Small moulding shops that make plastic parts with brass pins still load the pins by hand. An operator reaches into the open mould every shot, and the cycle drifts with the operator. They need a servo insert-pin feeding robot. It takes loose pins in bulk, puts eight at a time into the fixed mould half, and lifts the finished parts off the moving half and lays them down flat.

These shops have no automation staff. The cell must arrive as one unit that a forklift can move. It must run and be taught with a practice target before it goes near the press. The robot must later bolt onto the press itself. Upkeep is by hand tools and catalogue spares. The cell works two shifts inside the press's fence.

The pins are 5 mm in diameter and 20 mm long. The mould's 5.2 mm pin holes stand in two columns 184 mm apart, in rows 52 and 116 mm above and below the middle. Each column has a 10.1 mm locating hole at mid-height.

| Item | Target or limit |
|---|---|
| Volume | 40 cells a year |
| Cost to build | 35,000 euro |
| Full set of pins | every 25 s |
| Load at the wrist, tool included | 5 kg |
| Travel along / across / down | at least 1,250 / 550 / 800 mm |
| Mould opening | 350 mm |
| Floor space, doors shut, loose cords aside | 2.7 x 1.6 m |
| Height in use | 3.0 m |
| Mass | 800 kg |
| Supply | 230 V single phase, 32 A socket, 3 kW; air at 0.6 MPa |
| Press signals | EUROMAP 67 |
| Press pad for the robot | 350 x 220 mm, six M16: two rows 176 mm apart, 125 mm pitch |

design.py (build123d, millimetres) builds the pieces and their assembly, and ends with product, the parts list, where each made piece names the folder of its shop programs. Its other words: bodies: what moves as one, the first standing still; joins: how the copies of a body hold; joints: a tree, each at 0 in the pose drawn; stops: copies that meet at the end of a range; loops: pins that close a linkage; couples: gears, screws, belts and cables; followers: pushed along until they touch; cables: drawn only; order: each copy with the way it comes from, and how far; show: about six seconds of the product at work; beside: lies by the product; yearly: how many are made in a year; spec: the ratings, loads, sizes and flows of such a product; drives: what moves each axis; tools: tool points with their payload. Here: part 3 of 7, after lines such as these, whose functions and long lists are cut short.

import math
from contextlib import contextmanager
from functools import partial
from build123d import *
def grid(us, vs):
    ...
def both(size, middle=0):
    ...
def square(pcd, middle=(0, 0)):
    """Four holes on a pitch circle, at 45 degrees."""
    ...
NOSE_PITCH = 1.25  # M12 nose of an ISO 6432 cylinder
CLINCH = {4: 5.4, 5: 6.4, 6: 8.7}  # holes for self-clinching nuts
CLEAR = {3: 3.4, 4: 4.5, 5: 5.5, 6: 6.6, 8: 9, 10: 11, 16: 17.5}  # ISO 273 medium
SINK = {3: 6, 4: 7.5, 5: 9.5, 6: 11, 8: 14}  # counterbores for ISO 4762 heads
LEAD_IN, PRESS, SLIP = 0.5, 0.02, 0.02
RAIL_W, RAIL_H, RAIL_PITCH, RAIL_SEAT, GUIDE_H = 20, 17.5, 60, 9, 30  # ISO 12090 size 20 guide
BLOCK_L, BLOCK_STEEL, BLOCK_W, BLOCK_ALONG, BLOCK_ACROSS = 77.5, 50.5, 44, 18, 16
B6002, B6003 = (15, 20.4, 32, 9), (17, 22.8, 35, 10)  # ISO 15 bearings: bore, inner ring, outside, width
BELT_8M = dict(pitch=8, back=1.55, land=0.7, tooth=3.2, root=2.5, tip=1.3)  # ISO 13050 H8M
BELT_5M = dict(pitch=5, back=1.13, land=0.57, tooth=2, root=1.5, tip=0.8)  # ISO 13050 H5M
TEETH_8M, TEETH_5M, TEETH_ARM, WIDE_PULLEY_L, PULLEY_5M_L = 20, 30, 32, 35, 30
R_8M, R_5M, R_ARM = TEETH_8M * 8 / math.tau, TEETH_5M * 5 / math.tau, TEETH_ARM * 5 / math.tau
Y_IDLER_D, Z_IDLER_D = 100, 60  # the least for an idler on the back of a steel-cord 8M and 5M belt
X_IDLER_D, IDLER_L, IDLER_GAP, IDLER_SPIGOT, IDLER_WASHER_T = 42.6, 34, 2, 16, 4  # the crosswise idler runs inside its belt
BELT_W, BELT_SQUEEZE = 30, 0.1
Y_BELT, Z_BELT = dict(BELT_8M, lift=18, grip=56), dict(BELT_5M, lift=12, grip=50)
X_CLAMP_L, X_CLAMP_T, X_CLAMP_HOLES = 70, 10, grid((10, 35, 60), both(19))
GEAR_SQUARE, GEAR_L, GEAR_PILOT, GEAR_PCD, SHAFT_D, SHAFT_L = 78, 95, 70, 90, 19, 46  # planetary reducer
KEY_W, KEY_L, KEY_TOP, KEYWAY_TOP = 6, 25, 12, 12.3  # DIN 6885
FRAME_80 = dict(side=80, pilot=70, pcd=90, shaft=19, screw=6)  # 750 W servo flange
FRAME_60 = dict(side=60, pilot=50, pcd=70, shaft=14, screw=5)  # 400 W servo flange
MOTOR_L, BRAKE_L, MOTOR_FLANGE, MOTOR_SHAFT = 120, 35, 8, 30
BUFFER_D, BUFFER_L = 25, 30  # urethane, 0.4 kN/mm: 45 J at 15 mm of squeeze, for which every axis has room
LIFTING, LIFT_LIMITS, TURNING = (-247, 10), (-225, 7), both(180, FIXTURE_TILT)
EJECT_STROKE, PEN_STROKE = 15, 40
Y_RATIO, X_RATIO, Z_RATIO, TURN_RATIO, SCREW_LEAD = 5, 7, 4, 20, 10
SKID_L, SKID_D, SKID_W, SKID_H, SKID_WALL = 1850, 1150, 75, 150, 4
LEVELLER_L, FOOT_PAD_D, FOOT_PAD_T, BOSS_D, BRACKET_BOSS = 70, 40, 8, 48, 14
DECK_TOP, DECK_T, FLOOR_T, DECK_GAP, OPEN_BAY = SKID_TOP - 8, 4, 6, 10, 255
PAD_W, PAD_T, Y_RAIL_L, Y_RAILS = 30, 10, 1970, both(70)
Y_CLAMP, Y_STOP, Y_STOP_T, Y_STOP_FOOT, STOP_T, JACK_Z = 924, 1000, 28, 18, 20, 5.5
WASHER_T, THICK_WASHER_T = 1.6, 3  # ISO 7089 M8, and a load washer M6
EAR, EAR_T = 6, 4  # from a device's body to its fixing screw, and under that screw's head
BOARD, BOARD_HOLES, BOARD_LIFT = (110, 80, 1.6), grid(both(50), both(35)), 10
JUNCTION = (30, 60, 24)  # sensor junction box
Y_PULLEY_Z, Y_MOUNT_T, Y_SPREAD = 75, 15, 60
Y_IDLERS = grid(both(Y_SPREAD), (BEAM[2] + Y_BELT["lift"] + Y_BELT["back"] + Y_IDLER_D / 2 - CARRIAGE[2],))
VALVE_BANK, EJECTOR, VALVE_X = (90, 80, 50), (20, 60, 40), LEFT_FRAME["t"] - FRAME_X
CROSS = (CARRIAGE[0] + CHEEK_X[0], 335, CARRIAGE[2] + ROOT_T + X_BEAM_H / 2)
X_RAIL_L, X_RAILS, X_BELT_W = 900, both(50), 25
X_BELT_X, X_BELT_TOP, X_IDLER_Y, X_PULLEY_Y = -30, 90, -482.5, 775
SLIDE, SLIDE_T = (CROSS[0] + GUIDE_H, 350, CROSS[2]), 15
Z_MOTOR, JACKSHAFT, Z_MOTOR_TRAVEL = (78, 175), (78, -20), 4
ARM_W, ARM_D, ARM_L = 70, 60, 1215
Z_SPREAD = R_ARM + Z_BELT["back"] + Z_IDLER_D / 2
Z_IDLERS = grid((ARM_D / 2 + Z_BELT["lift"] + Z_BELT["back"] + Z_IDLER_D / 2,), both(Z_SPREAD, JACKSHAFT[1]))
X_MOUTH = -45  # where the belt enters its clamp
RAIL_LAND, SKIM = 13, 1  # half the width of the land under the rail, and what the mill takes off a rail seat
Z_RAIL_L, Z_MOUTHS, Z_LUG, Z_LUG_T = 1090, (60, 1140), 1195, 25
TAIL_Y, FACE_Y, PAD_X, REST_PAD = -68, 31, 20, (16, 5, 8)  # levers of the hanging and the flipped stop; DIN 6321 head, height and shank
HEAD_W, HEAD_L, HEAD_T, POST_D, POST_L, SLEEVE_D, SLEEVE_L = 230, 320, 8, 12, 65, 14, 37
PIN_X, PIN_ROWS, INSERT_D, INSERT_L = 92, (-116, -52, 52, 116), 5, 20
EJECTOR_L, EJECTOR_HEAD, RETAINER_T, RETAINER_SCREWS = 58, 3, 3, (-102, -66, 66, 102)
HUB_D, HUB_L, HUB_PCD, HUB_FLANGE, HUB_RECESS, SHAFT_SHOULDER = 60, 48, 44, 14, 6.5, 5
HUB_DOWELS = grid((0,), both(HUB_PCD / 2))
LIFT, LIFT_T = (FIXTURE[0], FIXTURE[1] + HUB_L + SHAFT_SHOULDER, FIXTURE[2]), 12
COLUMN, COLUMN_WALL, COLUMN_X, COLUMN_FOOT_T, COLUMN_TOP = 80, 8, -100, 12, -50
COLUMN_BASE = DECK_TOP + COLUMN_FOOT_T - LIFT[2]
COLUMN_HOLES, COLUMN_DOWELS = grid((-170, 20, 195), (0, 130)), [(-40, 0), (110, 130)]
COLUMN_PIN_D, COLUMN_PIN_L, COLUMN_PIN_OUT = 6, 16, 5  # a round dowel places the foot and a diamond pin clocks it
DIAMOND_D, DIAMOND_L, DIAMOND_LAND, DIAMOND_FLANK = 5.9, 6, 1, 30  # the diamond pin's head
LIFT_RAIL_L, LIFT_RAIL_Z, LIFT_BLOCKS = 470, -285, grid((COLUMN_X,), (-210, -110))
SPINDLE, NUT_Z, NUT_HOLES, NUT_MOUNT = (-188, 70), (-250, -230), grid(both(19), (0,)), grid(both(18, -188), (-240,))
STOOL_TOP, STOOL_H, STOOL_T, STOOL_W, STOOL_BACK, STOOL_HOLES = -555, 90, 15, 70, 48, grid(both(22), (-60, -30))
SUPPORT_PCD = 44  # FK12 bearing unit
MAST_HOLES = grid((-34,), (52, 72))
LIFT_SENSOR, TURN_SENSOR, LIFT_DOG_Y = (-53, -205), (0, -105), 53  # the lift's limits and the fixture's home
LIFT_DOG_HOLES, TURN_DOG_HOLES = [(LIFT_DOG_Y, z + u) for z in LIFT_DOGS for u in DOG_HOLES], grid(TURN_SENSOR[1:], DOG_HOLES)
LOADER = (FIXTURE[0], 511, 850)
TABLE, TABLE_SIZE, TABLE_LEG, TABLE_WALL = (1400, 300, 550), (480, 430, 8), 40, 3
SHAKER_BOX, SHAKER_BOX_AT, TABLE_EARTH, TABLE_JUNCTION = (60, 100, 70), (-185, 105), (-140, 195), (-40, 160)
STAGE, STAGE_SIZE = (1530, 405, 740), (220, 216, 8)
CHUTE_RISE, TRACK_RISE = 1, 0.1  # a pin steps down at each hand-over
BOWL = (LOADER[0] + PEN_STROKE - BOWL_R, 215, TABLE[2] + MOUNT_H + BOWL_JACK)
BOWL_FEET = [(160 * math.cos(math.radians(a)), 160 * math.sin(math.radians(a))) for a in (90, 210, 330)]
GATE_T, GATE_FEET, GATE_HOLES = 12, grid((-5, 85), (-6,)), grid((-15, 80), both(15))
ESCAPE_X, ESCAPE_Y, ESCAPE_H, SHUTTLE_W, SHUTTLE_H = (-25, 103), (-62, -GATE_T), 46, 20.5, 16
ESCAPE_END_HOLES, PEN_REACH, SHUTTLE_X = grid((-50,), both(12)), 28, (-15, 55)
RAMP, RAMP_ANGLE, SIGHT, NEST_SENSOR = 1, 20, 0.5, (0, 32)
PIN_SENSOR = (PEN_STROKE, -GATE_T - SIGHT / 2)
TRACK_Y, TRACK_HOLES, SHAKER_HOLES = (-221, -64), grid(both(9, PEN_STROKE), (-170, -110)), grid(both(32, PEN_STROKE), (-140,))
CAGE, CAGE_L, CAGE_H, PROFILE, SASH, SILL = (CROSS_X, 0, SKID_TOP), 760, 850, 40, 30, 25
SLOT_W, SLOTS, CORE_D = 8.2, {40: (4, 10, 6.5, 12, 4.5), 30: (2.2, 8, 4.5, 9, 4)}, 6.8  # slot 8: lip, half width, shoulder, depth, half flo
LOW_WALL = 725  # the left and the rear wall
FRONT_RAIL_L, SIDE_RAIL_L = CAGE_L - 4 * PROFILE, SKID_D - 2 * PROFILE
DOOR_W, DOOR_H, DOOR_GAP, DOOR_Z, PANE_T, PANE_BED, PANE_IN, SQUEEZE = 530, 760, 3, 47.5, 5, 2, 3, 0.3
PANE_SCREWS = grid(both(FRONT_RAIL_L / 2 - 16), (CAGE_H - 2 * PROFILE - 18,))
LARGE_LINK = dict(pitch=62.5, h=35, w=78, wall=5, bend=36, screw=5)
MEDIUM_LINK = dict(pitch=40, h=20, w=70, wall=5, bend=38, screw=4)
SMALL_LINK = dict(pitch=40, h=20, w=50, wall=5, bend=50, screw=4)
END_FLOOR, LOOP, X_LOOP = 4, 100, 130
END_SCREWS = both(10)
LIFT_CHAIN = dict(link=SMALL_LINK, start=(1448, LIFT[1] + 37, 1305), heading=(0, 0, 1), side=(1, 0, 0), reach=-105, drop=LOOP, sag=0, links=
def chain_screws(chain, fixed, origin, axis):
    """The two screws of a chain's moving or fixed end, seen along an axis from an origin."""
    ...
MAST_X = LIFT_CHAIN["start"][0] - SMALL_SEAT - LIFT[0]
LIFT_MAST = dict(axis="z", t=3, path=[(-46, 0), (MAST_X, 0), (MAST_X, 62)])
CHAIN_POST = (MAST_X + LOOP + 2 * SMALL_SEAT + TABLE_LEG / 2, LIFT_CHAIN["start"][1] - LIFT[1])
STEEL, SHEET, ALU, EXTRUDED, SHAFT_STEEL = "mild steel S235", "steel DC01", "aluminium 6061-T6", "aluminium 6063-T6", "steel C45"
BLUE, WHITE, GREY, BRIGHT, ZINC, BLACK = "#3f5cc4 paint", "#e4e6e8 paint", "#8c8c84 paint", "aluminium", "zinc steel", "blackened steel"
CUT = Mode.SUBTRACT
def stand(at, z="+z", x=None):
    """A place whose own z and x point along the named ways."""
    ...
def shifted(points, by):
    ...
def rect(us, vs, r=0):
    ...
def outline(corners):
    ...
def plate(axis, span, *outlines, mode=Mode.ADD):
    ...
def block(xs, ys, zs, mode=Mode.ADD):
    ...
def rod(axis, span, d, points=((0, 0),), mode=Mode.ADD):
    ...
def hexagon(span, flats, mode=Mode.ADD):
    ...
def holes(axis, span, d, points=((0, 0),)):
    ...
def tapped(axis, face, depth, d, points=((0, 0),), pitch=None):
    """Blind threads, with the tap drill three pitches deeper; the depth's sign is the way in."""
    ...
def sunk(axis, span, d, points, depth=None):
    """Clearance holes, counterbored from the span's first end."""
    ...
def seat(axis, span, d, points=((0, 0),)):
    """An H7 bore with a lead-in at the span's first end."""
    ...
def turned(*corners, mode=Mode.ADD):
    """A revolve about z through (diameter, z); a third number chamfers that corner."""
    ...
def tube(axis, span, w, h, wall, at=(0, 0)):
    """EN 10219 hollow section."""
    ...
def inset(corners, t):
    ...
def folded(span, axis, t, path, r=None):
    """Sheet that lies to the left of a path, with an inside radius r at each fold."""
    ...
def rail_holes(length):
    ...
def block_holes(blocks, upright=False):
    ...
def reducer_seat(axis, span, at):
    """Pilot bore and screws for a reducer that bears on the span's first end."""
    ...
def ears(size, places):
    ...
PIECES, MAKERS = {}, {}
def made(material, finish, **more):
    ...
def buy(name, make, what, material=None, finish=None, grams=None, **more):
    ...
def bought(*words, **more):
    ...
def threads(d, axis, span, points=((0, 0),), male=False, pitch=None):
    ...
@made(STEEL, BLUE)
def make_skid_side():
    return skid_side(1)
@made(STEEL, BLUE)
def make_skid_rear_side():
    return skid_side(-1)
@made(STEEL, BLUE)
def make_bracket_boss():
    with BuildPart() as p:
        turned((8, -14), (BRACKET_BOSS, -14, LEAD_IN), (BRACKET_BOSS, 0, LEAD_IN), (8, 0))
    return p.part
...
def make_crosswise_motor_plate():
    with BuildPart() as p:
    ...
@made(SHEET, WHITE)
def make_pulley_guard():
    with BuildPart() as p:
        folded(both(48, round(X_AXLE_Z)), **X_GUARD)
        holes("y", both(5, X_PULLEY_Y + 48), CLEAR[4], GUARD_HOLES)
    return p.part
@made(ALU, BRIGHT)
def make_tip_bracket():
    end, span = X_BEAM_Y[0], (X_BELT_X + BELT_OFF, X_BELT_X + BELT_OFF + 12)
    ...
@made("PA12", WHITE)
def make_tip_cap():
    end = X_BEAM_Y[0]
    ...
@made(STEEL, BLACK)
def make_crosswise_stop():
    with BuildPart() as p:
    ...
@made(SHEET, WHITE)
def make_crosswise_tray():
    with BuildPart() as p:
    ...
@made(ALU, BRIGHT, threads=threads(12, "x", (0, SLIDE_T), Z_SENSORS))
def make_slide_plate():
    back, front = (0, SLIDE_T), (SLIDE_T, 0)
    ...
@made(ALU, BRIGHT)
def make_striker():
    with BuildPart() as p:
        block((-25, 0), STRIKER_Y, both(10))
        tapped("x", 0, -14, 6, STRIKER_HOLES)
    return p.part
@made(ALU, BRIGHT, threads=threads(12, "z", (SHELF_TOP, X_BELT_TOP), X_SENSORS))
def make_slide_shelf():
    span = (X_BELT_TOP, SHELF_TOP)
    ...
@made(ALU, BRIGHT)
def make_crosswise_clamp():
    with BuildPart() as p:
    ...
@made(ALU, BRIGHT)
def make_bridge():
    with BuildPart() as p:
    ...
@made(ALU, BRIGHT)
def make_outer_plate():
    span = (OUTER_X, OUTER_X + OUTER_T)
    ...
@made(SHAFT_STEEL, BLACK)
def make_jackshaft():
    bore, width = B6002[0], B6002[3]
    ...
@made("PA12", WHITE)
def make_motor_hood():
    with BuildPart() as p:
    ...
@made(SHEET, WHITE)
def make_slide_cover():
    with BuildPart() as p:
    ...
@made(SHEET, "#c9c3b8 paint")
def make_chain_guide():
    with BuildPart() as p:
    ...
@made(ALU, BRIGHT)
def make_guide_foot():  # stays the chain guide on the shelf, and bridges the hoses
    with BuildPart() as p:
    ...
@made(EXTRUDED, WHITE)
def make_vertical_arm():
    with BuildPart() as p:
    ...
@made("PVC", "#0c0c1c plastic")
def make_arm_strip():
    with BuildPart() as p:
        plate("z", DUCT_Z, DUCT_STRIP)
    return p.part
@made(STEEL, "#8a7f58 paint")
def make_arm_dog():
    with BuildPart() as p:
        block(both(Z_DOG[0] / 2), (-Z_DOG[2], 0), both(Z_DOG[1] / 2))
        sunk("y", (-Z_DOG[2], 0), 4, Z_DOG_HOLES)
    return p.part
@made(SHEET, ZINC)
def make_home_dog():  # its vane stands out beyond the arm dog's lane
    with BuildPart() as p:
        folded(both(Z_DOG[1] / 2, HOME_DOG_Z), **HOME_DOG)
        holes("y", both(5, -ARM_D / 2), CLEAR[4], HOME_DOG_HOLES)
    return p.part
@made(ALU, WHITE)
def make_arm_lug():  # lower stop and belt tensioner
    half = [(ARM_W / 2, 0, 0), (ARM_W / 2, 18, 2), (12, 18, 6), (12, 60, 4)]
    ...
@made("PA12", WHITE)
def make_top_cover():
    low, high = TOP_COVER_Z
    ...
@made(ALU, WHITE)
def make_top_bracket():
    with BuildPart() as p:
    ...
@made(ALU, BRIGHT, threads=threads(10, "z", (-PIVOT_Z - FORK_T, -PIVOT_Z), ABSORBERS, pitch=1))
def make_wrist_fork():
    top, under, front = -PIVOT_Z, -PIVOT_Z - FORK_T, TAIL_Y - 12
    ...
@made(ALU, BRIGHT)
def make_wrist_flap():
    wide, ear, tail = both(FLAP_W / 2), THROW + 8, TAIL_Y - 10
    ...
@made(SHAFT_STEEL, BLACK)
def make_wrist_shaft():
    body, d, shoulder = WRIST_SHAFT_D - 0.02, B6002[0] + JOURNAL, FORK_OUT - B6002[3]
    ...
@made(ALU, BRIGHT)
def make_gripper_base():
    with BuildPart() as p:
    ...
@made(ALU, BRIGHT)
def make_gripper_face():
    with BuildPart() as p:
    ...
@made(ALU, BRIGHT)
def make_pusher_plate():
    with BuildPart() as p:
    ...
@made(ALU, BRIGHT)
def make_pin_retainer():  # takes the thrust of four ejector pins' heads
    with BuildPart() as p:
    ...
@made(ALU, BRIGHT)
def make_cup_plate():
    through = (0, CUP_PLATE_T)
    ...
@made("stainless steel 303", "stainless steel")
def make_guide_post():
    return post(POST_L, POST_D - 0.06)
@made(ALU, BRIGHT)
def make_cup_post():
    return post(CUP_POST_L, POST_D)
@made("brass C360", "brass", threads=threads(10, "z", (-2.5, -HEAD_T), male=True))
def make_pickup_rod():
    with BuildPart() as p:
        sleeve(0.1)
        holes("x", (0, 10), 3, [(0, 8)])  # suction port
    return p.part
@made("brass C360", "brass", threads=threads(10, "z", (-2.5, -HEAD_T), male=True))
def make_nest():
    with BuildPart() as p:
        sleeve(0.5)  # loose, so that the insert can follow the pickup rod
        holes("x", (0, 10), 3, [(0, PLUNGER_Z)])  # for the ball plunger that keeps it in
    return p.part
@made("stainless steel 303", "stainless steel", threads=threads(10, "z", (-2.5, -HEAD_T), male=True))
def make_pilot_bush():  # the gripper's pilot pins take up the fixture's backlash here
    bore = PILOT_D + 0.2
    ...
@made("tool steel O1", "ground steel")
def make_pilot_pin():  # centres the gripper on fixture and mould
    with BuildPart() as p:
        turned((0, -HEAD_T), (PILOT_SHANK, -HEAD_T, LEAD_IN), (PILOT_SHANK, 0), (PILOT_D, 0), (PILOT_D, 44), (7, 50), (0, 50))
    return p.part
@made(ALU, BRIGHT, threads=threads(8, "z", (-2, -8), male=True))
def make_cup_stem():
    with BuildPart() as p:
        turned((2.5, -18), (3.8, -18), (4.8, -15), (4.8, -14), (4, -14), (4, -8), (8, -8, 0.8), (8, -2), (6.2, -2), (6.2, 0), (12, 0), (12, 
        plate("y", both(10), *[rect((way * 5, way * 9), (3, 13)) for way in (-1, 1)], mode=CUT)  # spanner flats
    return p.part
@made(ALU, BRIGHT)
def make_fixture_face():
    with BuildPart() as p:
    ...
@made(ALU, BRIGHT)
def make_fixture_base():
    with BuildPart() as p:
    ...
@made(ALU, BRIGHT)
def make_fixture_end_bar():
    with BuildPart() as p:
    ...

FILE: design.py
@made(SHAFT_STEEL, BLACK)
def make_fixture_hub():  # a screw in the shaft's end draws it against the shoulder
    neck, recess = 2 * SHAFT_D, 26
    with BuildPart() as p:
        turned((SHAFT_D, -HUB_L, LEAD_IN), (neck, -HUB_L, 1), (neck, -HUB_FLANGE), (HUB_D, -HUB_FLANGE, 1), (HUB_D, 0, 1), (recess, 0, LEAD_IN), (recess, -HUB_RECESS), (SHAFT_D, -HUB_RECESS))
        block((0, KEYWAY_TOP), both(KEY_W / 2), (-HUB_L, 0), CUT)
        holes("z", (0, -HUB_FLANGE), 5, square(HUB_PCD))
        seat("z", (0, -HUB_FLANGE), 5 - PRESS, HUB_DOWELS)
        holes("x", (KEY_TOP, HUB_D), 5, [(0, -21)])
    return p.part


# ======== Fixture lift
@made(STEEL, GREY)
def make_column_foot():
    with BuildPart() as p:
        plate("z", (-COLUMN_FOOT_T, 0), rect((-190, 215), (-20, 150), 10))
        holes("z", (-COLUMN_FOOT_T, 0), CLEAR[6], COLUMN_HOLES)
        seat("z", (0, -COLUMN_FOOT_T), COLUMN_PIN_D - PRESS, COLUMN_DOWELS)
    return p.part


@made(STEEL, GREY)
def make_lift_column():
    with BuildPart() as p:
        tube("z", (COLUMN_BASE, COLUMN_TOP), COLUMN, COLUMN, COLUMN_WALL, (-SKIM, -SKIM))
        block(both(COLUMN / 2), both(COLUMN / 2), (COLUMN_BASE, COLUMN_TOP), Mode.INTERSECT)  # the seats of rail and stool are milled square to each other
        holes("x", (0, COLUMN), 4, shifted(LIFT_DOG_HOLES, (-SPINDLE[1], 0)))
        holes("y", (-COLUMN, 0), 5, [(0, LIFT_RAIL_Z + z) for z in rail_holes(LIFT_RAIL_L)])
        holes("x", (-COLUMN, 0), 6, shifted(STOOL_HOLES, (0, STOOL_TOP)))
    return p.part


@made(STEEL, GREY)
def make_chain_post():
    with BuildPart() as p:
        tube("z", (COLUMN_BASE, -150), TABLE_LEG, TABLE_LEG, SKID_WALL)
        holes("x", (-TABLE_LEG, 0), 4, shifted(chain_screws(LIFT_CHAIN, True, LIFT, "x"), (-CHAIN_POST[1], 0)))
    return p.part


@made(ALU, BRIGHT, threads=threads(12, "y", (0, -LIFT_T), [LIFT_SENSOR, TURN_SENSOR]))
def make_lift_plate():
    span = (0, -LIFT_T)
    with BuildPart() as p:
        plate("y", span, [(-218, -255, 6), (-60, -255, 10), (50, -60, 20), (50, 50, 10), (0, 85, 8), (-50, 85, 8), (-50, -40, 20), (-128, -75, 8), (-128, -190, 12), (-218, -222, 6)])
        reducer_seat("y", span, (0, 0))
        sunk("y", span[::-1], 5, block_holes(LIFT_BLOCKS, True), 5)
        sunk("y", span[::-1], 6, NUT_MOUNT)
        holes("y", span, 5, MAST_HOLES)
        holes("y", span, 12, [LIFT_SENSOR, TURN_SENSOR])
    return p.part


@made(ALU, BRIGHT)
def make_nut_bracket():
    with BuildPart() as p:
        plate("z", NUT_Z, [(SPINDLE[0] - 28, 0), (SPINDLE[0] + 28, 0), (SPINDLE[0] + 28, SPINDLE[1] + 26, 16), (SPINDLE[0] - 28, SPINDLE[1] + 26, 16)])
        seat("z", NUT_Z[::-1], 28, [SPINDLE])
        holes("z", NUT_Z, 5, shifted(NUT_HOLES, SPINDLE))
        tapped("y", 0, 14, 6, NUT_MOUNT)
    return p.part


@made(ALU, BRIGHT)
def make_motor_stool():
    upper, lower = (0, -STOOL_T), (-STOOL_H, STOOL_T - STOOL_H)
    with BuildPart() as p:
        block((-33, STOOL_BACK), both(STOOL_W / 2), (-STOOL_H, 0))
        block((-33, 24), both(STOOL_W), (lower[1], upper[1]), CUT)
        seat("z", upper, 36)
        holes("z", upper, 4, square(SUPPORT_PCD))
        seat("z", lower, FRAME_60["pilot"])
        holes("z", lower, 5, [hole for hole in square(FRAME_60["pcd"]) if hole[0] < 0])
        tapped("z", -STOOL_H, 10, 5, [hole for hole in square(FRAME_60["pcd"]) if hole[0] > 0])
        holes("x", (24, STOOL_BACK), CLEAR[6], STOOL_HOLES)
    return p.part


@made(SHEET, ZINC)
def make_lift_mast():
    with BuildPart() as p:
        folded((43, 172), **LIFT_MAST)
        holes("y", both(5), CLEAR[5], MAST_HOLES)
        holes("x", both(5, MAST_X), CLEAR[4], chain_screws(LIFT_CHAIN, False, LIFT, "x"))
    return p.part


# ======== Pin feeder
@made(STEEL, BLUE)
def make_table_leg():
    with BuildPart() as p:
        tube("z", (0, TABLE[2] - TABLE_SIZE[2] - DECK_TOP), TABLE_LEG, TABLE_LEG, TABLE_WALL)
        holes("x", (0, TABLE_LEG), 5.5, [(0, 30)])  # vent
    return p.part


FEEDER_VALVES = (170, -130)


@made(STEEL, BLUE)
def make_table_top():
    through = (-TABLE_SIZE[2], 0)
    with BuildPart() as p:
        plate("z", through, rect(both(TABLE_SIZE[0] / 2), both(TABLE_SIZE[1] / 2), 10))
        holes("z", through, 8, shifted(BOWL_FEET, (BOWL[0] - TABLE[0], BOWL[1] - TABLE[1])))
        holes("z", through, 4, ears(VALVE_BANK, [FEEDER_VALVES]) + ears(SHAKER_BOX, [SHAKER_BOX_AT]) + [TABLE_EARTH])
        holes("z", through, 4, grid(both(JUNCTION[1] / 2 + EAR, TABLE_JUNCTION[0]), TABLE_JUNCTION[1:]))
        holes("z", through, 20, [(STAGE[0] - TABLE[0] + 40, STAGE[1] - TABLE[1])])  # vent
    return p.part


@made(STEEL, BLUE)
def make_stage_leg():
    with BuildPart() as p:
        tube("z", (0, STAGE[2] - STAGE_SIZE[2] - TABLE[2]), COLUMN, COLUMN, COLUMN_WALL)
    return p.part

@made(STEEL, BLUE)
def make_stage_top():
    through, to_loader = (-STAGE_SIZE[2], 0), (LOADER[0] - STAGE[0], LOADER[1] - STAGE[1])
    with BuildPart() as p:
        plate("z", through, rect(both(STAGE_SIZE[0] / 2), (-85, STAGE_SIZE[1] / 2 + 6), 6))
        holes("z", through, 11, shifted(GATE_FEET, to_loader))  # room to set the gate in line with the nests
        holes("z", through, 6, shifted(SHAKER_HOLES, to_loader))
    return p.part


@made("stainless steel 304", "stainless steel")
def make_pin_track():
    groove = [(4, TRACK_Y[0]), (INSERT_D / 2 + 0.2, TRACK_Y[0] + 25), (INSERT_D / 2 + 0.2, TRACK_Y[1])]  # flared toward the bowl
    with BuildPart() as p:
        block(both(15, PEN_STROKE), TRACK_Y, (-16, 4))
        plate("z", (TRACK_RISE - INSERT_D / 2, 4), shifted(groove + [(-x, y) for x, y in groove[::-1]], (PEN_STROKE, 0)), mode=CUT)
        sunk("z", (4, -16), 4, TRACK_HOLES)
    return p.part


@made(SHAFT_STEEL, BLACK)
def make_gate_plate():
    foot, top, ear = STAGE[2] - LOADER[2], ESCAPE_H / 2, NEST_SENSOR[1] + 7
    with BuildPart() as p:
        plate("y", (-GATE_T, 0), [(ESCAPE_X[0], foot), (ESCAPE_X[1], foot), (ESCAPE_X[1], top, 3), (8, top, 5.5), (8, ear, 3), (ESCAPE_X[0], ear, 3)])
        plate("y", (-GATE_T, 0), rect(both(9, PEN_STROKE), (SHUTTLE_H / 2 - 1, ear), 5.5), mode=CUT)  # for the pin sensor's boss
        seat("y", (-GATE_T, 0), INSERT_D + 0.2)
        holes("y", (-GATE_T, 0), 4, [NEST_SENSOR])
        sunk("y", (0, -GATE_T), 5, GATE_HOLES)
        tapped("z", foot, 16, 6, GATE_FEET)
    return p.part


SHUTTLE_Y = -GATE_T - SHUTTLE_W / 2


@made(ALU, BRIGHT, threads=threads(12, "y", (ESCAPE_Y[0], ESCAPE_Y[0] + 14), pitch=NOSE_PITCH))
def make_escapement_block():
    with BuildPart() as p:
        block(ESCAPE_X, ESCAPE_Y, both(ESCAPE_H / 2))
        plate("y", both(SHUTTLE_W / 2, SHUTTLE_Y), rect((SHUTTLE_X[0], ESCAPE_X[1] + 10), both(SHUTTLE_H / 2), 6.5), mode=CUT)  # its end stops the shuttle in line with the gate
        seat("y", (ESCAPE_Y[0], SHUTTLE_Y), INSERT_D + 0.5, [(PEN_STROKE, 0)])
        holes("y", (ESCAPE_Y[0], SHUTTLE_Y), 4.5)
        tapped("y", ESCAPE_Y[0], 14, 12, pitch=NOSE_PITCH)
        tapped("y", ESCAPE_Y[1], -12, 5, GATE_HOLES)
        tapped("x", ESCAPE_X[1], -10, 5, ESCAPE_END_HOLES)
        plate("y", (-GATE_T, 5 - GATE_T), rect(both(7, PEN_STROKE), (SHUTTLE_H / 2, ESCAPE_H / 2), 2))
        holes("z", (SHUTTLE_H / 2, ESCAPE_H), 4, [PIN_SENSOR])
    return p.part


@made(ALU, BRIGHT, threads=threads(12, "x", (12, 0), [(SHUTTLE_Y, 0)], pitch=NOSE_PITCH))
def make_escapement_end():
    with BuildPart() as p:
        plate("x", (0, 12), rect((ESCAPE_Y[0], -6), both(ESCAPE_H / 2), 3))
        holes("x", (0, 12), CLEAR[5], ESCAPE_END_HOLES)
        holes("x", (0, 12), 12, [(SHUTTLE_Y, 0)])
    return p.part


@made("phosphor bronze", "bronze")
def make_shuttle():
    (nose, tail), half, wide = SHUTTLE_X, SHUTTLE_H / 2 - 0.05, both(SHUTTLE_W / 2 - 0.05)
    bore = INSERT_D + 0.5
    with BuildPart() as p:
        plate("y", wide, [(nose, -half, 7), (tail, -half), (tail, half), (nose, half, 7)])
        holes("y", wide, bore)
        with Locations(stand((0, wide[0], 0), "+y")):  # a flat ramp eases the next pin back into the queue
            Cone(bore / 2 + RAMP / math.tan(math.radians(RAMP_ANGLE)), bore / 2, RAMP, align=(Align.CENTER, Align.CENTER, Align.MIN), mode=CUT)
        block(both(4), (SHUTTLE_W / 2 - SIGHT, wide[1]), both(half), CUT)  # the sensor sees only a pin whose nose is in this gap
        tapped("x", tail, -10, 4)
    return p.part


# ======== Enclosure
def slotted_outline(side, cells):
    """A slot 8 profile of one or two cells along x."""
    lip, wide, shoulder, depth, floor = SLOTS[side]
    half = [(SLOT_W / 2, 0), (SLOT_W / 2, lip), (wide, lip), (wide, shoulder), (floor, depth)]
    corners = []
    for turn, (length, count, out) in enumerate([(side * cells, cells, side / 2), (side, 1, side * cells / 2)] * 2):
        run = [(-length / 2, 0, 3)] + [(side * (k - (count - 1) / 2) + u, v, 0) for k in range(count) for u, v in [(-u, v) for u, v in half] + half[::-1]]
        corners += [((spot := complex(u, v - out) * 1j**turn).real, spot.imag, r) for u, v, r in run]
    return corners


PROFILE_VOID = [(-7, -17), (7, -17), (7, -12), (13, -6), (13, 6), (7, 12), (7, 17), (-7, 17), (-7, 12), (-13, 6), (-13, -6), (-7, -12)]


def cores(side, cells):
    return [(side * (k - (cells - 1) / 2), 0) for k in range(cells)]


def slotted(side, cells, length, threaded):
    plate("z", (0, length), slotted_outline(side, cells))
    holes("z", (0, length), CORE_D, cores(side, cells))
    if cells > 1:
        plate("z", (0, length), PROFILE_VOID, mode=CUT)
    for span in ((0, 20), (length - 20, length)) * threaded:
        holes("z", span, 8, cores(side, cells))


def upright(height):
    """A post with holes where a key reaches the rails' screws."""
    levels = [z for z in (SILL, LOW_WALL - PROFILE / 2, CAGE_H - 1.5 * PROFILE, CAGE_H - PROFILE / 2) if z < height]
    with BuildPart() as p:
        slotted(PROFILE, 2, height, False)
        holes("x", both(PROFILE), 6.5, grid((0,), levels))
        holes("y", both(PROFILE), 6.5, grid((PROFILE / 2,), levels[:2] + levels[3:]))
    return p.part


@made(EXTRUDED, BRIGHT)
def make_corner_post():
    return upright(CAGE_H)


@made(EXTRUDED, BRIGHT)
def make_rear_post():
    return upright(LOW_WALL)


@made(EXTRUDED, BRIGHT)
def make_head_rail():
    with BuildPart() as p:
        slotted(PROFILE, 2, FRONT_RAIL_L, True)
    return p.part


@made(EXTRUDED, BRIGHT)
def make_sill_rail():
    with BuildPart() as p:
        slotted(PROFILE, 1, FRONT_RAIL_L, True)
    return p.part


@made(EXTRUDED, BRIGHT)
def make_side_rail():
    with BuildPart() as p:
        slotted(PROFILE, 1, SIDE_RAIL_L, True)
    return p.part


@made(EXTRUDED, BRIGHT)
def make_door_stile():
    with BuildPart() as p:
        slotted(SASH, 1, DOOR_H, False)
        holes("y", both(SASH), 6.5, grid((0,), (SASH / 2, DOOR_H - SASH / 2)))
    return p.part


@made(EXTRUDED, BRIGHT)
def make_door_rail():
    with BuildPart() as p:
        slotted(SASH, 1, DOOR_W - 2 * SASH, True)
    return p.part


SMOKED, STRIP_BLUE = "#221e1f plastic", "#2f86e0 plastic"
PANE_FOOT = SILL + PROFILE / 2 - SLOTS[PROFILE][3]
OPENINGS = {  # from slot floor to slot floor; the corners clear the screws' heads
    "Side": rect(both(SIDE_RAIL_L / 2 + SLOTS[PROFILE][3]), (PANE_FOOT, LOW_WALL - PROFILE + SLOTS[PROFILE][3]), 12),
    "Rear": rect(both(FRONT_RAIL_L / 2 + SLOTS[PROFILE][3]), (PANE_FOOT, LOW_WALL - PROFILE + SLOTS[PROFILE][3]), 12),
    "Door": rect(both(DOOR_W / 2 - SASH + SLOTS[SASH][3]), both(DOOR_H / 2 - SASH + SLOTS[SASH][3]), 16),
}


def bedded_pane(opening):
    with BuildPart() as p:
        plate("y", both(PANE_T / 2), inset(OPENINGS[opening], PANE_BED))
    return p.part


@made("acrylic", SMOKED)
def make_front_pane():
    with BuildPart() as p:
        plate("y", both(PANE_T / 2), rect(both(FRONT_RAIL_L / 2 + PANE_IN), (PANE_FOOT, CAGE_H - 2 * PROFILE + 10), 2))
        holes("y", both(PANE_T), 7.5, PANE_SCREWS)  # room to expand
    return p.part


@made("acrylic", SMOKED)
def make_side_pane():
    return bedded_pane("Side")


@made("acrylic", SMOKED)
def make_rear_pane():
    return bedded_pane("Rear")


@made("acrylic", SMOKED)
def make_door_pane():
    return bedded_pane("Door")


SHORT_STRIP = 270


def strip_outline(side):
    """A slot cover whose barbs catch behind the profile's lips."""
    lip = SLOTS[side][0]
    half = [(5, -0.8), (5, 0), (4, 0), (4, lip), (4.45, lip), (3.8, lip + 1.6), (3.2, lip + 1.6), (3.2, 0.2)]
    return half + [(-u, v) for u, v in half[::-1]]


def strip(length, side=PROFILE):
    with BuildPart() as p:
        plate("z", (0, length), strip_outline(side))
    return p.part


@made("PVC", STRIP_BLUE)
def make_post_strip():
    return strip(CAGE_H)


@made("PVC", STRIP_BLUE)
def make_front_strip():
    return strip(FRONT_RAIL_L)


@made("PVC", STRIP_BLUE)
def make_side_strip():
    return strip(SIDE_RAIL_L)


@made("PVC", STRIP_BLUE)
def make_short_strip():
    return strip(SHORT_STRIP, SASH)


# ======== Bought: fasteners
HEADS = {"ISO4762": {3: 5.5, 4: 7, 5: 8.5, 6: 10, 8: 13, 10: 16, 16: 24}, "ISO7380": {4: 7.6, 5: 9.5, 6: 10.5, 8: 14}}
CAP, BUTTON, GRUB = "ISO4762", "ISO7380", "ISO4026"
SCREW_NAMES = {CAP: "Cap screw", BUTTON: "Button screw", GRUB: "Set screw"}


def make_screw(kind, d, length):
    with BuildPart() as p:
        shank = [(0, -length), (d, -length, 0.12 * min(d, 5)), (d, 0)]
        if kind == CAP:
            turned(*shank, (HEADS[kind][d], 0), (HEADS[kind][d], d, d / 10), (0, d))
            hexagon((0.45 * d, d), 0.8 * d, CUT)
        elif kind == BUTTON:
            head = HEADS[kind][d]
            turned(*shank, (head, 0), (head, 0.08 * d), (0.9 * head, 0.24 * d), (0.7 * head, 0.43 * d), (0.44 * head, 0.55 * d), (0, 0.55 * d))
            hexagon((0.22 * d, d), 0.6 * d, CUT)
        else:
            turned(*shank, (0, 0))
            hexagon((-0.45 * d, 0), d / 2, CUT)
    return p.part


def screw(kind, d, length):
    name = f"{SCREW_NAMES[kind]} M{d}x{length}"
    buy(name, partial(make_screw, kind, d, length), f"{kind} M{d}x{length}", finish=ZINC if kind == BUTTON else BLACK)
    return name


def make_dowel(d, length):
    with BuildPart() as p:
        turned((0, 0), (d, 0, d / 10), (d, length, d / 10), (0, length))
    return p.part


def dowel(name, d, length):
    buy(name, partial(make_dowel, d, length), f"ISO2338 {d}x{length}")
    return name


def make_ring(bore, outside, width):
    with BuildPart() as p:
        turned((bore, 0), (outside, 0), (outside, width), (bore, width))
    return p.part


for number, (bore, race, outside, width) in ((6002, B6002), (6003, B6003)):
    buy(f"Bearing {number} inner ring", partial(make_ring, bore, race, width), f"BEARING {number}")
    buy(f"Bearing {number} outer ring", partial(make_ring, race + 0.1, outside, width), f"BEARING {number}")


def make_circlip(groove, outside):
    with BuildPart() as p:
        turned((groove, 0), (outside, 0), (outside, 1), (groove, 1))
        block((0, outside), both(1), (0, 1), CUT)
    return p.part


buy("Circlip 15", partial(make_circlip, 14.3, 19), "external circlip DIN471 15 x 1", "spring steel", BLACK, 0.7, flexible=True)
buy("Circlip 17", partial(make_circlip, 16.2, 21), "external circlip DIN471 17 x 1", "spring steel", BLACK, 0.8, flexible=True)


@bought("pull dowel ISO8735 8 x 70, with an M5 thread to draw it", "steel", "ground steel", 26)
def make_cylinder_pin():
    with BuildPart() as p:
        turned((0, 0), (8, 0, 0.8), (8, ARM_W, 0.8), (4.2, ARM_W), (4.2, ARM_W - 12), (0, ARM_W - 12))
    return p.part


@bought("diamond locating pin, shank 6 m6 x 10, head 5.9 g6 x 6 with 1 mm lands, hardened and ground", "tool steel", "ground steel", 3)
def make_column_diamond_pin():
    slope = math.tan(math.radians(DIAMOND_FLANK))
    apex = (math.sqrt(DIAMOND_D**2 - DIAMOND_LAND**2) + DIAMOND_LAND / slope) / 2
    with BuildPart() as p:
        turned((0, 0), (DIAMOND_D, 0, 0.8), (DIAMOND_D, DIAMOND_L), (0, DIAMOND_L))
        plate("z", (0, DIAMOND_L), [(apex * slope, 0), (0, apex), (-apex * slope, 0), (0, -apex)], mode=Mode.INTERSECT)  # relieved along x
        turned((0, DIAMOND_L), (COLUMN_PIN_D, DIAMOND_L, LEAD_IN), (COLUMN_PIN_D, COLUMN_PIN_L, LEAD_IN), (0, COLUMN_PIN_L))
    return p.part


@bought("rest pad DIN6321-A 16 x 5, hardened and ground", "tool steel", "ground steel", 11)
def make_rest_pad():
    head, height, shank = REST_PAD
    with BuildPart() as p:
        turned((0, -shank), (shank, -shank, 0.8), (shank, 0), (head, 0), (head, height, LEAD_IN), (0, height))
    return p.part


BALL_PLUNGER_D = 3  # thread, M
BALL_PLUNGER_L = 7  # body length, without the nose
BALL_PLUNGER_NOSE = 1.5  # ball diameter
BALL_PLUNGER_S = 0.4  # stroke; the nose stands out as far
BALL_PLUNGER_SLOT = 0.4  # screwdriver slot's width; 0 with a hexagon socket
BALL_PLUNGER_HEX = 0  # hexagon socket across flats; 0 with a slot
BALL_PLUNGER_DEEP = 0.5  # depth of the slot or socket


def make_ball_plunger_body():
    r = BALL_PLUNGER_NOSE / 2
    lip = 0.12 * r
    mouth = math.sqrt(r * r - max(0, r - BALL_PLUNGER_S - lip) ** 2) + 0.02
    with BuildPart() as body:
        with Locations((0, 0, -BALL_PLUNGER_L / 2)):
            Cylinder(BALL_PLUNGER_D / 2, BALL_PLUNGER_L)
        chamfer(body.edges().filter_by(GeomType.CIRCLE), 0.08 * BALL_PLUNGER_D)
        with Locations((0, 0, -lip / 2)):
            Cylinder(mouth, lip, mode=Mode.SUBTRACT)  # rolled in, keeps the ball
        with Locations((0, 0, -lip - 0.3 * BALL_PLUNGER_L)):
            Cylinder(r + 0.05, 0.6 * BALL_PLUNGER_L, mode=Mode.SUBTRACT)  # room for the spring
        if BALL_PLUNGER_SLOT:
            with Locations((0, 0, BALL_PLUNGER_DEEP / 2 - BALL_PLUNGER_L)):
                Box(2 * BALL_PLUNGER_D, BALL_PLUNGER_SLOT, BALL_PLUNGER_DEEP, mode=Mode.SUBTRACT)
        else:
            with BuildSketch(Plane.XY.offset(-BALL_PLUNGER_L)):
                RegularPolygon(BALL_PLUNGER_HEX / 2, 6, major_radius=False)
            extrude(amount=BALL_PLUNGER_DEEP, mode=Mode.SUBTRACT)
    return body.part


def make_ball_plunger_ball():
    with BuildPart() as ball:
        with Locations((0, 0, BALL_PLUNGER_S - BALL_PLUNGER_NOSE / 2)):
            Sphere(BALL_PLUNGER_NOSE / 2)
    return ball.part


BALL_PLUNGER = "ball plunger M3 x 7, slot, steel, 1.5 to 3 N"
buy("Ball plunger body", make_ball_plunger_body, BALL_PLUNGER, "mild steel", "blackened steel", 0.29, threads=threads(BALL_PLUNGER_D, "z", (-BALL_PLUNGER_L, 0), male=True))
buy("Ball plunger ball", make_ball_plunger_ball, BALL_PLUNGER, "hardened steel", "hardened steel", 0.014)


@bought("levelling foot M16 x 70 with hexagon socket and a non-slip swivel pad 40", "steel", BLACK, 150, threads=threads(16, "z", (FOOT_PAD_T, LEVELLER_L), male=True))
def make_leveller():
    with BuildPart() as p:
        turned((0, 0), (FOOT_PAD_D, 0), (FOOT_PAD_D, FOOT_PAD_T, 3), (16, FOOT_PAD_T), (16, LEVELLER_L, 0.6), (0, LEVELLER_L))
        hexagon((LEVELLER_L - 7, LEVELLER_L), 8, CUT)
    return p.part


@bought("parallel key DIN6885-A 6 x 6 x 25", "steel C45", "steel", 7)
def make_parallel_key():
    with BuildPart() as p:
        plate("x", (KEY_TOP - KEY_W, KEY_TOP), rect(both(KEY_W / 2), both(KEY_L / 2), KEY_W / 2))
    return p.part


def make_nut(d, flats, height, collar=None):
    with BuildPart() as p:
        hexagon((0, height), flats)
        if collar:
            rod("z", (0, collar), 0.9 * flats)
        holes("z", (0, collar or height), d)
    return p.part


def make_clinch_nut(d, outside, height):
    with BuildPart() as p:
        turned((d, -0.9), (CLINCH[d], -0.9), (CLINCH[d], 0), (outside, 0), (outside, height), (d, height))
    return p.part


buy("Switch nut", partial(make_nut, 12, 18, 6), "ISO4035 M12x1")
buy("Leveller nut", partial(make_nut, 16, 24, 8), "ISO4035 M16", finish="#a89a68 steel")
buy("Rod nut", partial(make_nut, 4, 7, 2), "ISO4035 M4")
buy("Thin nut M8", partial(make_nut, 8, 13, 4), "ISO4035 M8")
buy("Absorber nut", partial(make_nut, 10, 16, 5), "ISO4035 M10x1")
buy("Bowl washer", partial(make_ring, 8.4, 16, WASHER_T), "ISO7089 M8")
buy("Thick washer", partial(make_ring, 6.6, 24, THICK_WASHER_T), "load washer 24 x 6.6 x 3", "steel", ZINC, 10)
buy("Chassis washer", partial(make_ring, 8.4, 16, WASHER_T), "ISO7089 M8")
buy("Spindle washer", partial(make_ring, 8.4, 24, 2), "large washer ISO7093 M8", "steel", ZINC, 6)
buy("Idler washer", partial(make_ring, 8.4, 23, IDLER_WASHER_T), "hardened thick washer DIN 6340 M8", "steel", BLACK, 11)
for sizes in ((4, 7, 3.2, 5), (5, 8, 4.7, 6.2), (8, 13, 6.8, 9.2)):
    buy(f"Lock nut M{sizes[0]}", partial(make_nut, *sizes), f"ISO10511 M{sizes[0]}")
for sizes in ((4, 7.9, 2), (5, 8.7, 2), (6, 11, 4)):
    buy(f"Clinch nut M{sizes[0]}", partial(make_clinch_nut, *sizes), f"CLINCH M{sizes[0]}")


@bought("sliding block M6 x 20 for slot 8", "steel", ZINC, 7, threads=threads(6, "z", (0, -5)))
def make_slot_nut():
    with BuildPart() as p:
        plate("y", both(10), [(-6.8, 0), (-6.8, -2), (-4, -5), (4, -5), (6.8, -2), (6.8, 0)])
        holes("z", (-5, 0), 6)
    return p.part


@bought("hexagon standoff M3 x 10, male and female, brass", "brass", "brass", 2, threads=threads(3, "z", (BOARD_LIFT, 3)) + threads(3, "z", (0, -3), male=True))
def make_board_standoff():
    with BuildPart() as p:
        hexagon((0, BOARD_LIFT), 5.5)
        rod("z", (-3, 0), 3)
        holes("z", (3, BOARD_LIFT), 3)
    return p.part


@bought("rubber buffer 25 x 30 M8, one stud 16 mm, urethane 90 Shore A", "rubber", "black rubber", 30, threads=threads(8, "z", (0, -16), male=True))
def make_buffer():
    with BuildPart() as p:
        turned((0, -16), (8, -16, 0.6), (8, 0), (BUFFER_D, 0), (BUFFER_D, BUFFER_L, 2), (0, BUFFER_L))
    return p.part


buy("Arm buffer", make_buffer, PIECES["Buffer"]["bought"] + ", natural", "rubber", "#e0ded2 rubber", 30, threads=PIECES["Buffer"]["threads"])


@bought("sintered bronze bush 12 x 16 x 12", "sintered bronze", "bronze", 7)
def make_guide_bush():
    return make_ring(POST_D, 16.04, 12)  # ISO 2795, s7 outside


@bought("ejector pin DIN1530-A 4 mm, hardened, cut to 58", "tool steel", "ground steel", 7)
def make_ejector_pin():
    with BuildPart() as p:
        turned((0, 0), (8, 0), (8, EJECTOR_HEAD), (4, EJECTOR_HEAD), (4, EJECTOR_L, 0.3), (0, EJECTOR_L))
    return p.part


# ======== Bought: guides, motors, reducers and belts
def rail_section(play):
    w, waist, h = RAIL_W / 2 + play, 7.3 + play, RAIL_H
    half = [(w, -play), (w, 0.45 * h), (waist, 0.58 * h), (waist, 0.68 * h), (w, 0.8 * h), (w, 0.95 * h + play), (w - 0.05 * h, h + play)]
    return half + [(-u, v) for u, v in half[::-1]]


def make_rail(length):
    with BuildPart() as p:
        plate("x", both(length / 2), rail_section(0))
        holes("z", (0, RAIL_H), 6, grid(rail_holes(length), (0,)))
        holes("z", (RAIL_SEAT, RAIL_H), SINK[5], grid(rail_holes(length), (0,)))
    return p.part

def make_guide_block():
    with BuildPart() as p:
        plate("x", both(BLOCK_STEEL / 2), rect(both(BLOCK_W / 2), (4.6, GUIDE_H)))
        plate("x", both(BLOCK_L / 2), rect(both(BLOCK_W / 2 - 0.7), (4.6, GUIDE_H - 1.3)))  # end caps with their wipers
        plate("x", both(BLOCK_L), rail_section(0.15), mode=CUT)
        holes("z", (GUIDE_H - 6, GUIDE_H), 5, block_holes([(0, 0)]))
    return p.part


for axis, length in (("Traverse", Y_RAIL_L), ("Crosswise", X_RAIL_L), ("Vertical", Z_RAIL_L), ("Lift", LIFT_RAIL_L)):
    guide = f"profile rail and carriage 20, standard, {length} long, 17.8 kN"
    buy(f"{axis} rail", partial(make_rail, length), guide, "bearing steel", "#6d6e7a steel", round(2.21 * length))
    buy(f"{axis} guide block", make_guide_block, guide, "bearing steel", "#4a4a4e steel", 300, threads=threads(5, "z", (GUIDE_H, GUIDE_H - 6), block_holes([(0, 0)])))


def motor_sockets(frame, brake):
    """Where the power and brake plug and the encoder plug take their leads."""
    return [(0, frame["side"] / 2 + 7, -70), (0, frame["side"] / 2 + 2, 8 - MOTOR_L - BRAKE_L * brake)]


def make_motor_case(frame, brake):
    half, back, relief = frame["side"] / 2, -MOTOR_L - BRAKE_L * brake, 2 * frame["screw"] + 1
    with BuildPart() as p:
        plate("z", (0, -MOTOR_FLANGE), rect(both(half), both(half), 5))
        cut = frame["pcd"] / math.sqrt(2) - relief * 0.75 - half
        plate("z", (-MOTOR_FLANGE, back + 28), [(half, -cut), (half, cut), (cut, half), (-cut, half), (-half, cut), (-half, -cut), (-cut, -half), (cut, -half)])  # stator and brake
        turned((0, back), (2 * half - 8, back, 3), (2 * half - 8, back + 28), (0, back + 28))  # encoder
        turned((0, 0), (frame["pilot"], 0), (frame["pilot"], 3, LEAD_IN), (0, 3))
        for _, y, z in motor_sockets(frame, brake):
            block(both(10), (half - 8, y + 6), (z, z + 16))
        holes("z", (0, -MOTOR_FLANGE), CLEAR[frame["screw"]], square(frame["pcd"]))
        holes("z", (3, back + 12), frame["shaft"] + 0.1)
        holes("z", (-18, -80), half + 1)
    return p.part


def make_motor_rotor(frame, brake):
    d, core = frame["shaft"], frame["side"] / 2
    with BuildPart() as p:
        tail = 13 - MOTOR_L - BRAKE_L * brake
        turned((0, tail), (d, tail), (d, -79.9), (core, -79.9), (core, -18.1), (d, -18.1), (d, MOTOR_SHAFT, LEAD_IN), (0, MOTOR_SHAFT))
    return p.part


MOTORS = {"Traverse motor": (FRAME_80, False, 2300), "Vertical motor": (FRAME_80, True, 3100), "Small motor": (FRAME_60, False, 1200), "Lift motor": (FRAME_60, True, 1700)}
for name, (frame, brake, grams) in MOTORS.items():
    servo = ("AC servo motor 200 V 750 W 2.4 N m" if frame is FRAME_80 else "AC servo motor 200 V 400 W 1.27 N m") + ", 3000 rpm, batteryless absolute multi-turn encoder" + ", spring brake" * brake
    buy(f"{name} case", partial(make_motor_case, frame, brake), servo, "aluminium", "black paint", round(0.75 * grams))
    buy(f"{name} rotor", partial(make_motor_rotor, frame, brake), servo, "steel", "steel", round(0.25 * grams))


SUN_SCREW, COUPLING_SCREWS = (14, -82), grid((11,), (6.5, 33.5))


def clamp_screws(d, seat_level, points):
    """Holes for screws across a slit in the plane y = 0."""
    holes("y", (0, -20), d, points)
    sunk("y", (20, 0), d, points, 20 - seat_level)


def make_reducer_case(frame):
    with BuildPart() as p:
        plate("z", (0, -18), rect(both(GEAR_SQUARE / 2), both(GEAR_SQUARE / 2), 5))
        turned((0, -75), (GEAR_SQUARE - 4, -75, 4), (GEAR_SQUARE - 4, 0), (GEAR_PILOT, 0), (GEAR_PILOT, 3, LEAD_IN), (0, 3))  # ring gear
        plate("z", (-75, -GEAR_L), rect(both(frame["side"] / 2), both(frame["side"] / 2), 5))
        for d, span in ((25.1, (3, -12)), (60, (-12, -46)), (38, (-46, -GEAR_L)), (frame["pilot"], (4 - GEAR_L, -GEAR_L))):
            holes("z", span, d)
        holes("z", (0, -15), 6, square(GEAR_PCD))
        holes("y", (0, GEAR_SQUARE), 8, [SUN_SCREW])  # a key reaches the clamping hub
        holes("z", (-GEAR_L, 14 - GEAR_L), frame["screw"], square(frame["pcd"]))
    return p.part


def make_reducer_carrier():
    with BuildPart() as p:
        turned((0, -18), (19, -18), (19, -45.9), (59, -45.9), (59, -12.1), (25, -12.1), (25, 5), (SHAFT_D, 5), (SHAFT_D, SHAFT_L, LEAD_IN), (0, SHAFT_L))
        plate("x", (0, KEY_TOP), rect(both(KEY_W / 2), (SHAFT_L - 2 - KEY_L, SHAFT_L - 2), KEY_W / 2))
        holes("z", (SHAFT_L, SHAFT_L - 16), 6)  # DIN 332-DS
    return p.part


def make_reducer_sun(frame):
    with BuildPart() as p:
        turned((0, -62), (frame["shaft"], -62), (frame["shaft"], 6 - GEAR_L), (37.9, 6 - GEAR_L), (37.9, -47), (18, -47), (18, -19), (0, -19))
        block((0, 20), both(0.5), (-GEAR_L, -68), CUT)
        clamp_screws(4, 3, [SUN_SCREW])
    return p.part


for ratio, frame in ((Y_RATIO, FRAME_80), (X_RATIO, FRAME_60), (Z_RATIO, FRAME_80), (TURN_RATIO, FRAME_60)):
    gearing = f"planetary reducer {ratio}:1, size 78, sealed, backlash {3 if ratio == TURN_RATIO else 8} arcmin, keyed shaft 19"
    tapped_holes = threads(6, "z", (0, -15), square(GEAR_PCD)) + threads(frame["screw"], "z", (-GEAR_L, 14 - GEAR_L), square(frame["pcd"]))
    buy(f"Reducer {ratio} case", partial(make_reducer_case, frame), gearing, "aluminium", BRIGHT, 1200, threads=tapped_holes)
    buy(f"Reducer {ratio} carrier", make_reducer_carrier, gearing, "steel", "steel", 700, threads=threads(6, "z", (SHAFT_L, SHAFT_L - 16)))
    buy(f"Reducer {ratio} sun", partial(make_reducer_sun, frame), gearing, "steel", "steel", 250, threads=threads(4, "y", (-0.5, -10), [SUN_SCREW]))


def make_pulley(belt, teeth, length, flanges=(-1, 1)):
    r = teeth * belt["pitch"] / math.tau - belt["land"]
    gap = [(r + 0.5, -belt["root"] - 0.3), (r + 0.5, belt["root"] + 0.3), (r - belt["tooth"] - 0.2, belt["tip"]), (r - belt["tooth"] - 0.2, -belt["tip"])]
    with BuildPart() as p:
        with BuildSketch():
            Circle(r)
            with PolarLocations(0, teeth):
                add(outline(gap), mode=CUT)
        extrude(amount=length / 2, both=True)
        for side in flanges:
            rod("z", (side * length / 2, side * (length / 2 - 1.5)), 2 * r + 4)
        seat("z", both(length / 2), SHAFT_D)
        block((0, KEYWAY_TOP), both(KEY_W / 2), both(length), CUT)
        holes("x", (KEY_TOP, 2 * r), 5)
    return p.part


buy("Drive pulley", partial(make_pulley, BELT_8M, TEETH_8M, WIDE_PULLEY_L), "timing pulley HTD 8M, 20 teeth, 30 mm belt, bore 19, keyway", "steel", BLACK, 390, threads=threads(5, "x", (21, KEY_TOP)))
buy("Fine pulley", partial(make_pulley, BELT_5M, TEETH_5M, PULLEY_5M_L), "timing pulley HTD 5M, 30 teeth, 25 mm belt, bore 19, keyway", "steel", BLACK, 310, threads=threads(5, "x", (21, KEY_TOP)))
buy("Plain pulley", partial(make_pulley, BELT_5M, TEETH_5M, PULLEY_5M_L, ()), "timing pulley HTD 5M, 30 teeth, no flanges, bore 19, keyway", "steel", BLACK, 295, threads=threads(5, "x", (21, KEY_TOP)))
buy("Arm pulley", partial(make_pulley, BELT_5M, TEETH_ARM, WIDE_PULLEY_L), "timing pulley HTD 5M, 32 teeth, 30 mm belt, bore 19, keyway", "steel", BLACK, 420, threads=threads(5, "x", (22.5, KEY_TOP)))


def belt_point(course, s, h):
    """The point s along a belt's pitch line and h to its left; a course is (length, turn in degrees) for each stretch."""
    at, way = 0j, 1 + 0j
    for length, turn in course:
        run = min(s, length)
        spin = 1j ** (turn * run / length / 90)
        at += way * run if not turn else way * 1j * (1 - spin) * length / math.radians(turn)
        way, s = way * spin, s - run
    at += way * 1j * h
    return (at.real, at.imag)


def belt_side(course, marks, h):
    sides = [(turn, [belt_point(course, s, h) for s in (a, (a + b) / 2, b)]) for (_, turn), a, b in zip(course, marks, marks[1:])]
    return [Edge.make_three_point_arc(*spots) if turn else Edge.make_line(*spots[::2]) for turn, spots in sides]


def make_belt(belt, width, course, tooth_at, endless=False, trim=None):
    """A toothed belt that starts along x with its teeth to the right; one tooth lies at tooth_at."""
    marks = [sum(length for length, _ in course[:k]) for k in range(len(course) + 1)]
    land, tip, root, length = -belt["land"], -belt["land"] - belt["tooth"], belt["root"], marks[-1]
    teeth = [s for k in range(int(length / belt["pitch"]) + 1) if root < (s := tooth_at % belt["pitch"] + k * belt["pitch"]) < length - root]
    grip = belt.get("grip", X_CLAMP_L / 2)
    meshing = [(0, grip), (length - grip, length), *[(a, b) for (_, turn), a, b in zip(course, marks, marks[1:]) if turn]]
    teeth = [s for s in teeth if length < 1000 or any(a < s < b for a, b in meshing)]  # a long belt's teeth are drawn only in clamps and on pulleys
    back, face = belt_side(course, marks, belt["back"]), belt_side(course, marks, land)
    ends = [Edge.make_line(belt_point(course, s, belt["back"]), belt_point(course, s, land)) for s in (0, length)]
    with BuildPart() as p:
        with BuildSketch():
            band = Face(Wire(back), [Wire(face)]) if endless else Face(Wire(back + face + ends))
            add(band if band.normal_at().Z > 0 else -band)
            add([outline([belt_point(course, s + u, h) for u, h in ((-root, land + 0.2), (-belt["tip"], tip), (belt["tip"], tip), (root, land + 0.2))]) for s in teeth])
        extrude(amount=width / 2, both=True)
        if trim:
            block(both(length), (-10, trim), both(width), CUT)
    return p.part


# An open belt is drawn as its straight run and the bight that travels over the drive pulley
def bight(belt, idler_d, pulley_r, spread, rise):
    """Course and apex of a bight whose pulley stands rise beyond two idlers, each spread to its side."""
    idler_r = idler_d / 2 + belt["back"]
    straight = math.sqrt(spread**2 + rise**2 - (idler_r + pulley_r) ** 2)
    wrap = math.atan2(rise, spread) + math.atan2(idler_r + pulley_r, straight)
    half = [(idler_r * wrap, math.degrees(wrap)), (straight, 0)]
    return [*half, (2 * pulley_r * wrap, -2 * math.degrees(wrap)), *half[::-1]], (idler_r + pulley_r) * wrap + straight


Y_BELT_L, Z_BELT_L = 2 * (Y_CLAMP + Y_BELT["grip"]), Z_MOUTHS[1] - Z_MOUTHS[0] + 2 * Z_BELT["grip"]
for axis, belt, length, grams_per_mm, wheels in (
    ("Traverse", Y_BELT, Y_BELT_L, 0.165, (Y_IDLER_D, R_8M, Y_SPREAD, Y_PULLEY_Z - Y_IDLERS[0][1])),
    ("Vertical", Z_BELT, Z_BELT_L, 0.125, (Z_IDLER_D, R_ARM, Z_SPREAD, JACKSHAFT[0] - Z_IDLERS[0][0])),
):
    open_belt, (course, apex) = f"timing belt round-tooth {belt['pitch']} mm, {BELT_W} wide, open, steel cord polyurethane", bight(belt, *wheels)
    buy(f"{axis} belt", partial(make_belt, belt, BELT_W, [(length, 0)], belt["pitch"] / 2), open_belt, "rubber", "black rubber", round(length * grams_per_mm), flexible=True)
    buy(f"{axis} belt bight", partial(make_belt, belt, BELT_W, course, apex, trim=belt["back"] + 0.02), open_belt, "rubber", "black rubber", round(2 * apex * grams_per_mm), flexible=True)

WRAP_5M, X_SPAN, Z_SPAN = (R_5M * math.pi, -180), X_PULLEY_Y - X_IDLER_Y, Z_MOTOR[1] - JACKSHAFT[1]
X_BELT_START = SLIDE[1] - CROSS[1] + X_MOUTH + X_CLAMP_L / 2  # it is threaded through the beam, and its ends meet in the clamp; drawn closed
X_COURSE = [(X_PULLEY_Y - X_BELT_START, 0), WRAP_5M, (X_SPAN, 0), WRAP_5M, (X_BELT_START - X_IDLER_Y, 0)]
buy("Crosswise belt", partial(make_belt, BELT_5M, X_BELT_W, X_COURSE, 2.5, True), "timing belt round-tooth 5 mm, 25 wide, open, steel cord polyurethane, cut to 533 teeth", "rubber", "black rubber", 250, flexible=True)
buy("Transfer belt", partial(make_belt, BELT_5M, X_BELT_W, [(Z_SPAN, 0), WRAP_5M] * 2, 2.5, True), "timing belt round-tooth 5 mm, 25 wide, endless, 540 long, 108 teeth", "rubber", "black rubber", 50, flexible=True)

SPINDLE_TOP = NUT_Z[1] - STOOL_TOP + 30
BALL_SCREW = "ball screw and nut 16 x 10, thread 340 long, 10.8 kN, with its FK12 bearing unit"


@bought(BALL_SCREW, "bearing steel", "ground steel", 560, threads=threads(8, "z", (SPINDLE_TOP, SPINDLE_TOP - 13)))
def make_ball_screw():
    with BuildPart() as p:
        turned((0, -50), (10, -50, LEAD_IN), (10, -30), (20, -30), (20, -20), (12, -20), (12, 10), (16, 10), (16, SPINDLE_TOP, LEAD_IN), (8, SPINDLE_TOP), (8, SPINDLE_TOP - 13), (0, SPINDLE_TOP - 13))
    return p.part


@bought(BALL_SCREW, "bearing steel", "ground steel", 210)
def make_ball_nut():
    with BuildPart() as p:
        turned((16.1, -32), (28, -32, LEAD_IN), (28, 0), (48, 0), (48, 10), (16.1, 10))
        holes("z", (0, 10), CLEAR[5], NUT_HOLES)
    return p.part


@bought(BALL_SCREW, "steel", BLACK, 240)
def make_screw_bearing_unit():
    with BuildPart() as p:
        plate("z", (0, 10), rect(both(22), both(22), 5))
        rod("z", (-20, 0), 36)
        holes("z", (-20, 10), 12.05)
        holes("z", (0, 10), CLEAR[4], square(SUPPORT_PCD))
    return p.part


STOP_RINGS = {"Lower": (10, NUT_Z[1] - 32 + LIFTING[0] - STOOL_TOP), "Upper": (NUT_Z[1] + 10 + LIFTING[1] - STOOL_TOP, SPINDLE_TOP)}
for end, (low, high) in STOP_RINGS.items():
    buy(f"{end} stop ring", partial(make_ring, 17, 28, high - low), f"urethane buffer tube 28 x 17, cut to {high - low}", "rubber", "black rubber", round(0.5 * (high - low)))


@bought("servo coupling 30 x 40, clamping hubs, bores 14 and 10", "aluminium", BRIGHT, 60, threads=threads(3, "y", (-0.5, -8), COUPLING_SCREWS))
def make_coupling():
    with BuildPart() as p:
        turned((14, 0), (30, 0, 1), (30, 16), (25, 16), (25, 24), (30, 24), (30, 40, 1), (10, 40), (10, 20), (14, 20))
        plate("y", both(0.5), rect((0, 16), (0, 13)), rect((0, 16), (27, 40)), mode=CUT)
        clamp_screws(3, 2, COUPLING_SCREWS)
    return p.part


# ======== Bought: energy chains
def make_chain_link(link, bores=True, pins=True):
    """A link with bores at x = 0 and pins one pitch on; an end bracket has only one of the two, and a floor for screws."""
    pitch, h, w, wall = link["pitch"], link["h"] / 2, link["w"] / 2, link["wall"]
    middle = (h + 0.5, pitch - h - 0.5)
    with BuildPart() as p:
        plate("x", middle, rect(both(w), both(h)))
        plate("x", middle, rect(both(w - wall), (2 - h if bores and pins else -2 * h, h - 2 if bores and pins else h)), mode=CUT)
        for side in (-1, 1):
            parting = side * (w - wall / 2)
            if bores:
                plate("y", (parting + side * 0.1, side * w), [(-h, -h, h), (middle[0], -h), (middle[0], h), (-h, h, h)])
            if pins:
                plate("y", (side * (w - wall), parting), [(middle[1], -h), (pitch + h, -h, h), (pitch + h, h, h), (middle[1], h)])
                rod("y", (parting, side * (w - 0.5)), 0.8 * h, [(pitch, 0)])
        if bores:
            holes("y", both(w), 0.8 * h + 0.3)
        if not (bores and pins):
            block(both(pitch / 2 - h - 3, pitch / 2), both(w), (h, h + END_FLOOR))
            holes("z", (h, h + END_FLOOR), CLEAR[link["screw"]], grid((pitch / 2,), END_SCREWS))
    return p.part


for size, link, inside, grams in (("Large", LARGE_LINK, "31 x 68, R100", 70), ("Medium", MEDIUM_LINK, "16 x 60, R60", 24), ("Small", SMALL_LINK, "16 x 40, R48", 20)):
    link["name"] = f"{size} chain"
    for part, ends in (("link", (True, True)), ("moving end", (False, True)), ("fixed end", (True, False))):
        buy(f"{size} chain {part}", partial(make_chain_link, link, *ends), f"energy chain {inside}, with end brackets", "PA6-GF30", "black plastic", grams)


# ======== Bought: pneumatics
WRIST_RAM, PUCK = "round air cylinder 40 x 50, two reed switches, rod eye", "compact air cylinder 20 x 15, two reed switches, inside thread M5"
PEN, ABSORBER = "round air cylinder 10 x 40, two reed switches, 47 N at 6 bar", "hydraulic shock absorber M10 x 1, stroke 7, 5.9 J, spring return, with side-load adaptor for 25 degrees"
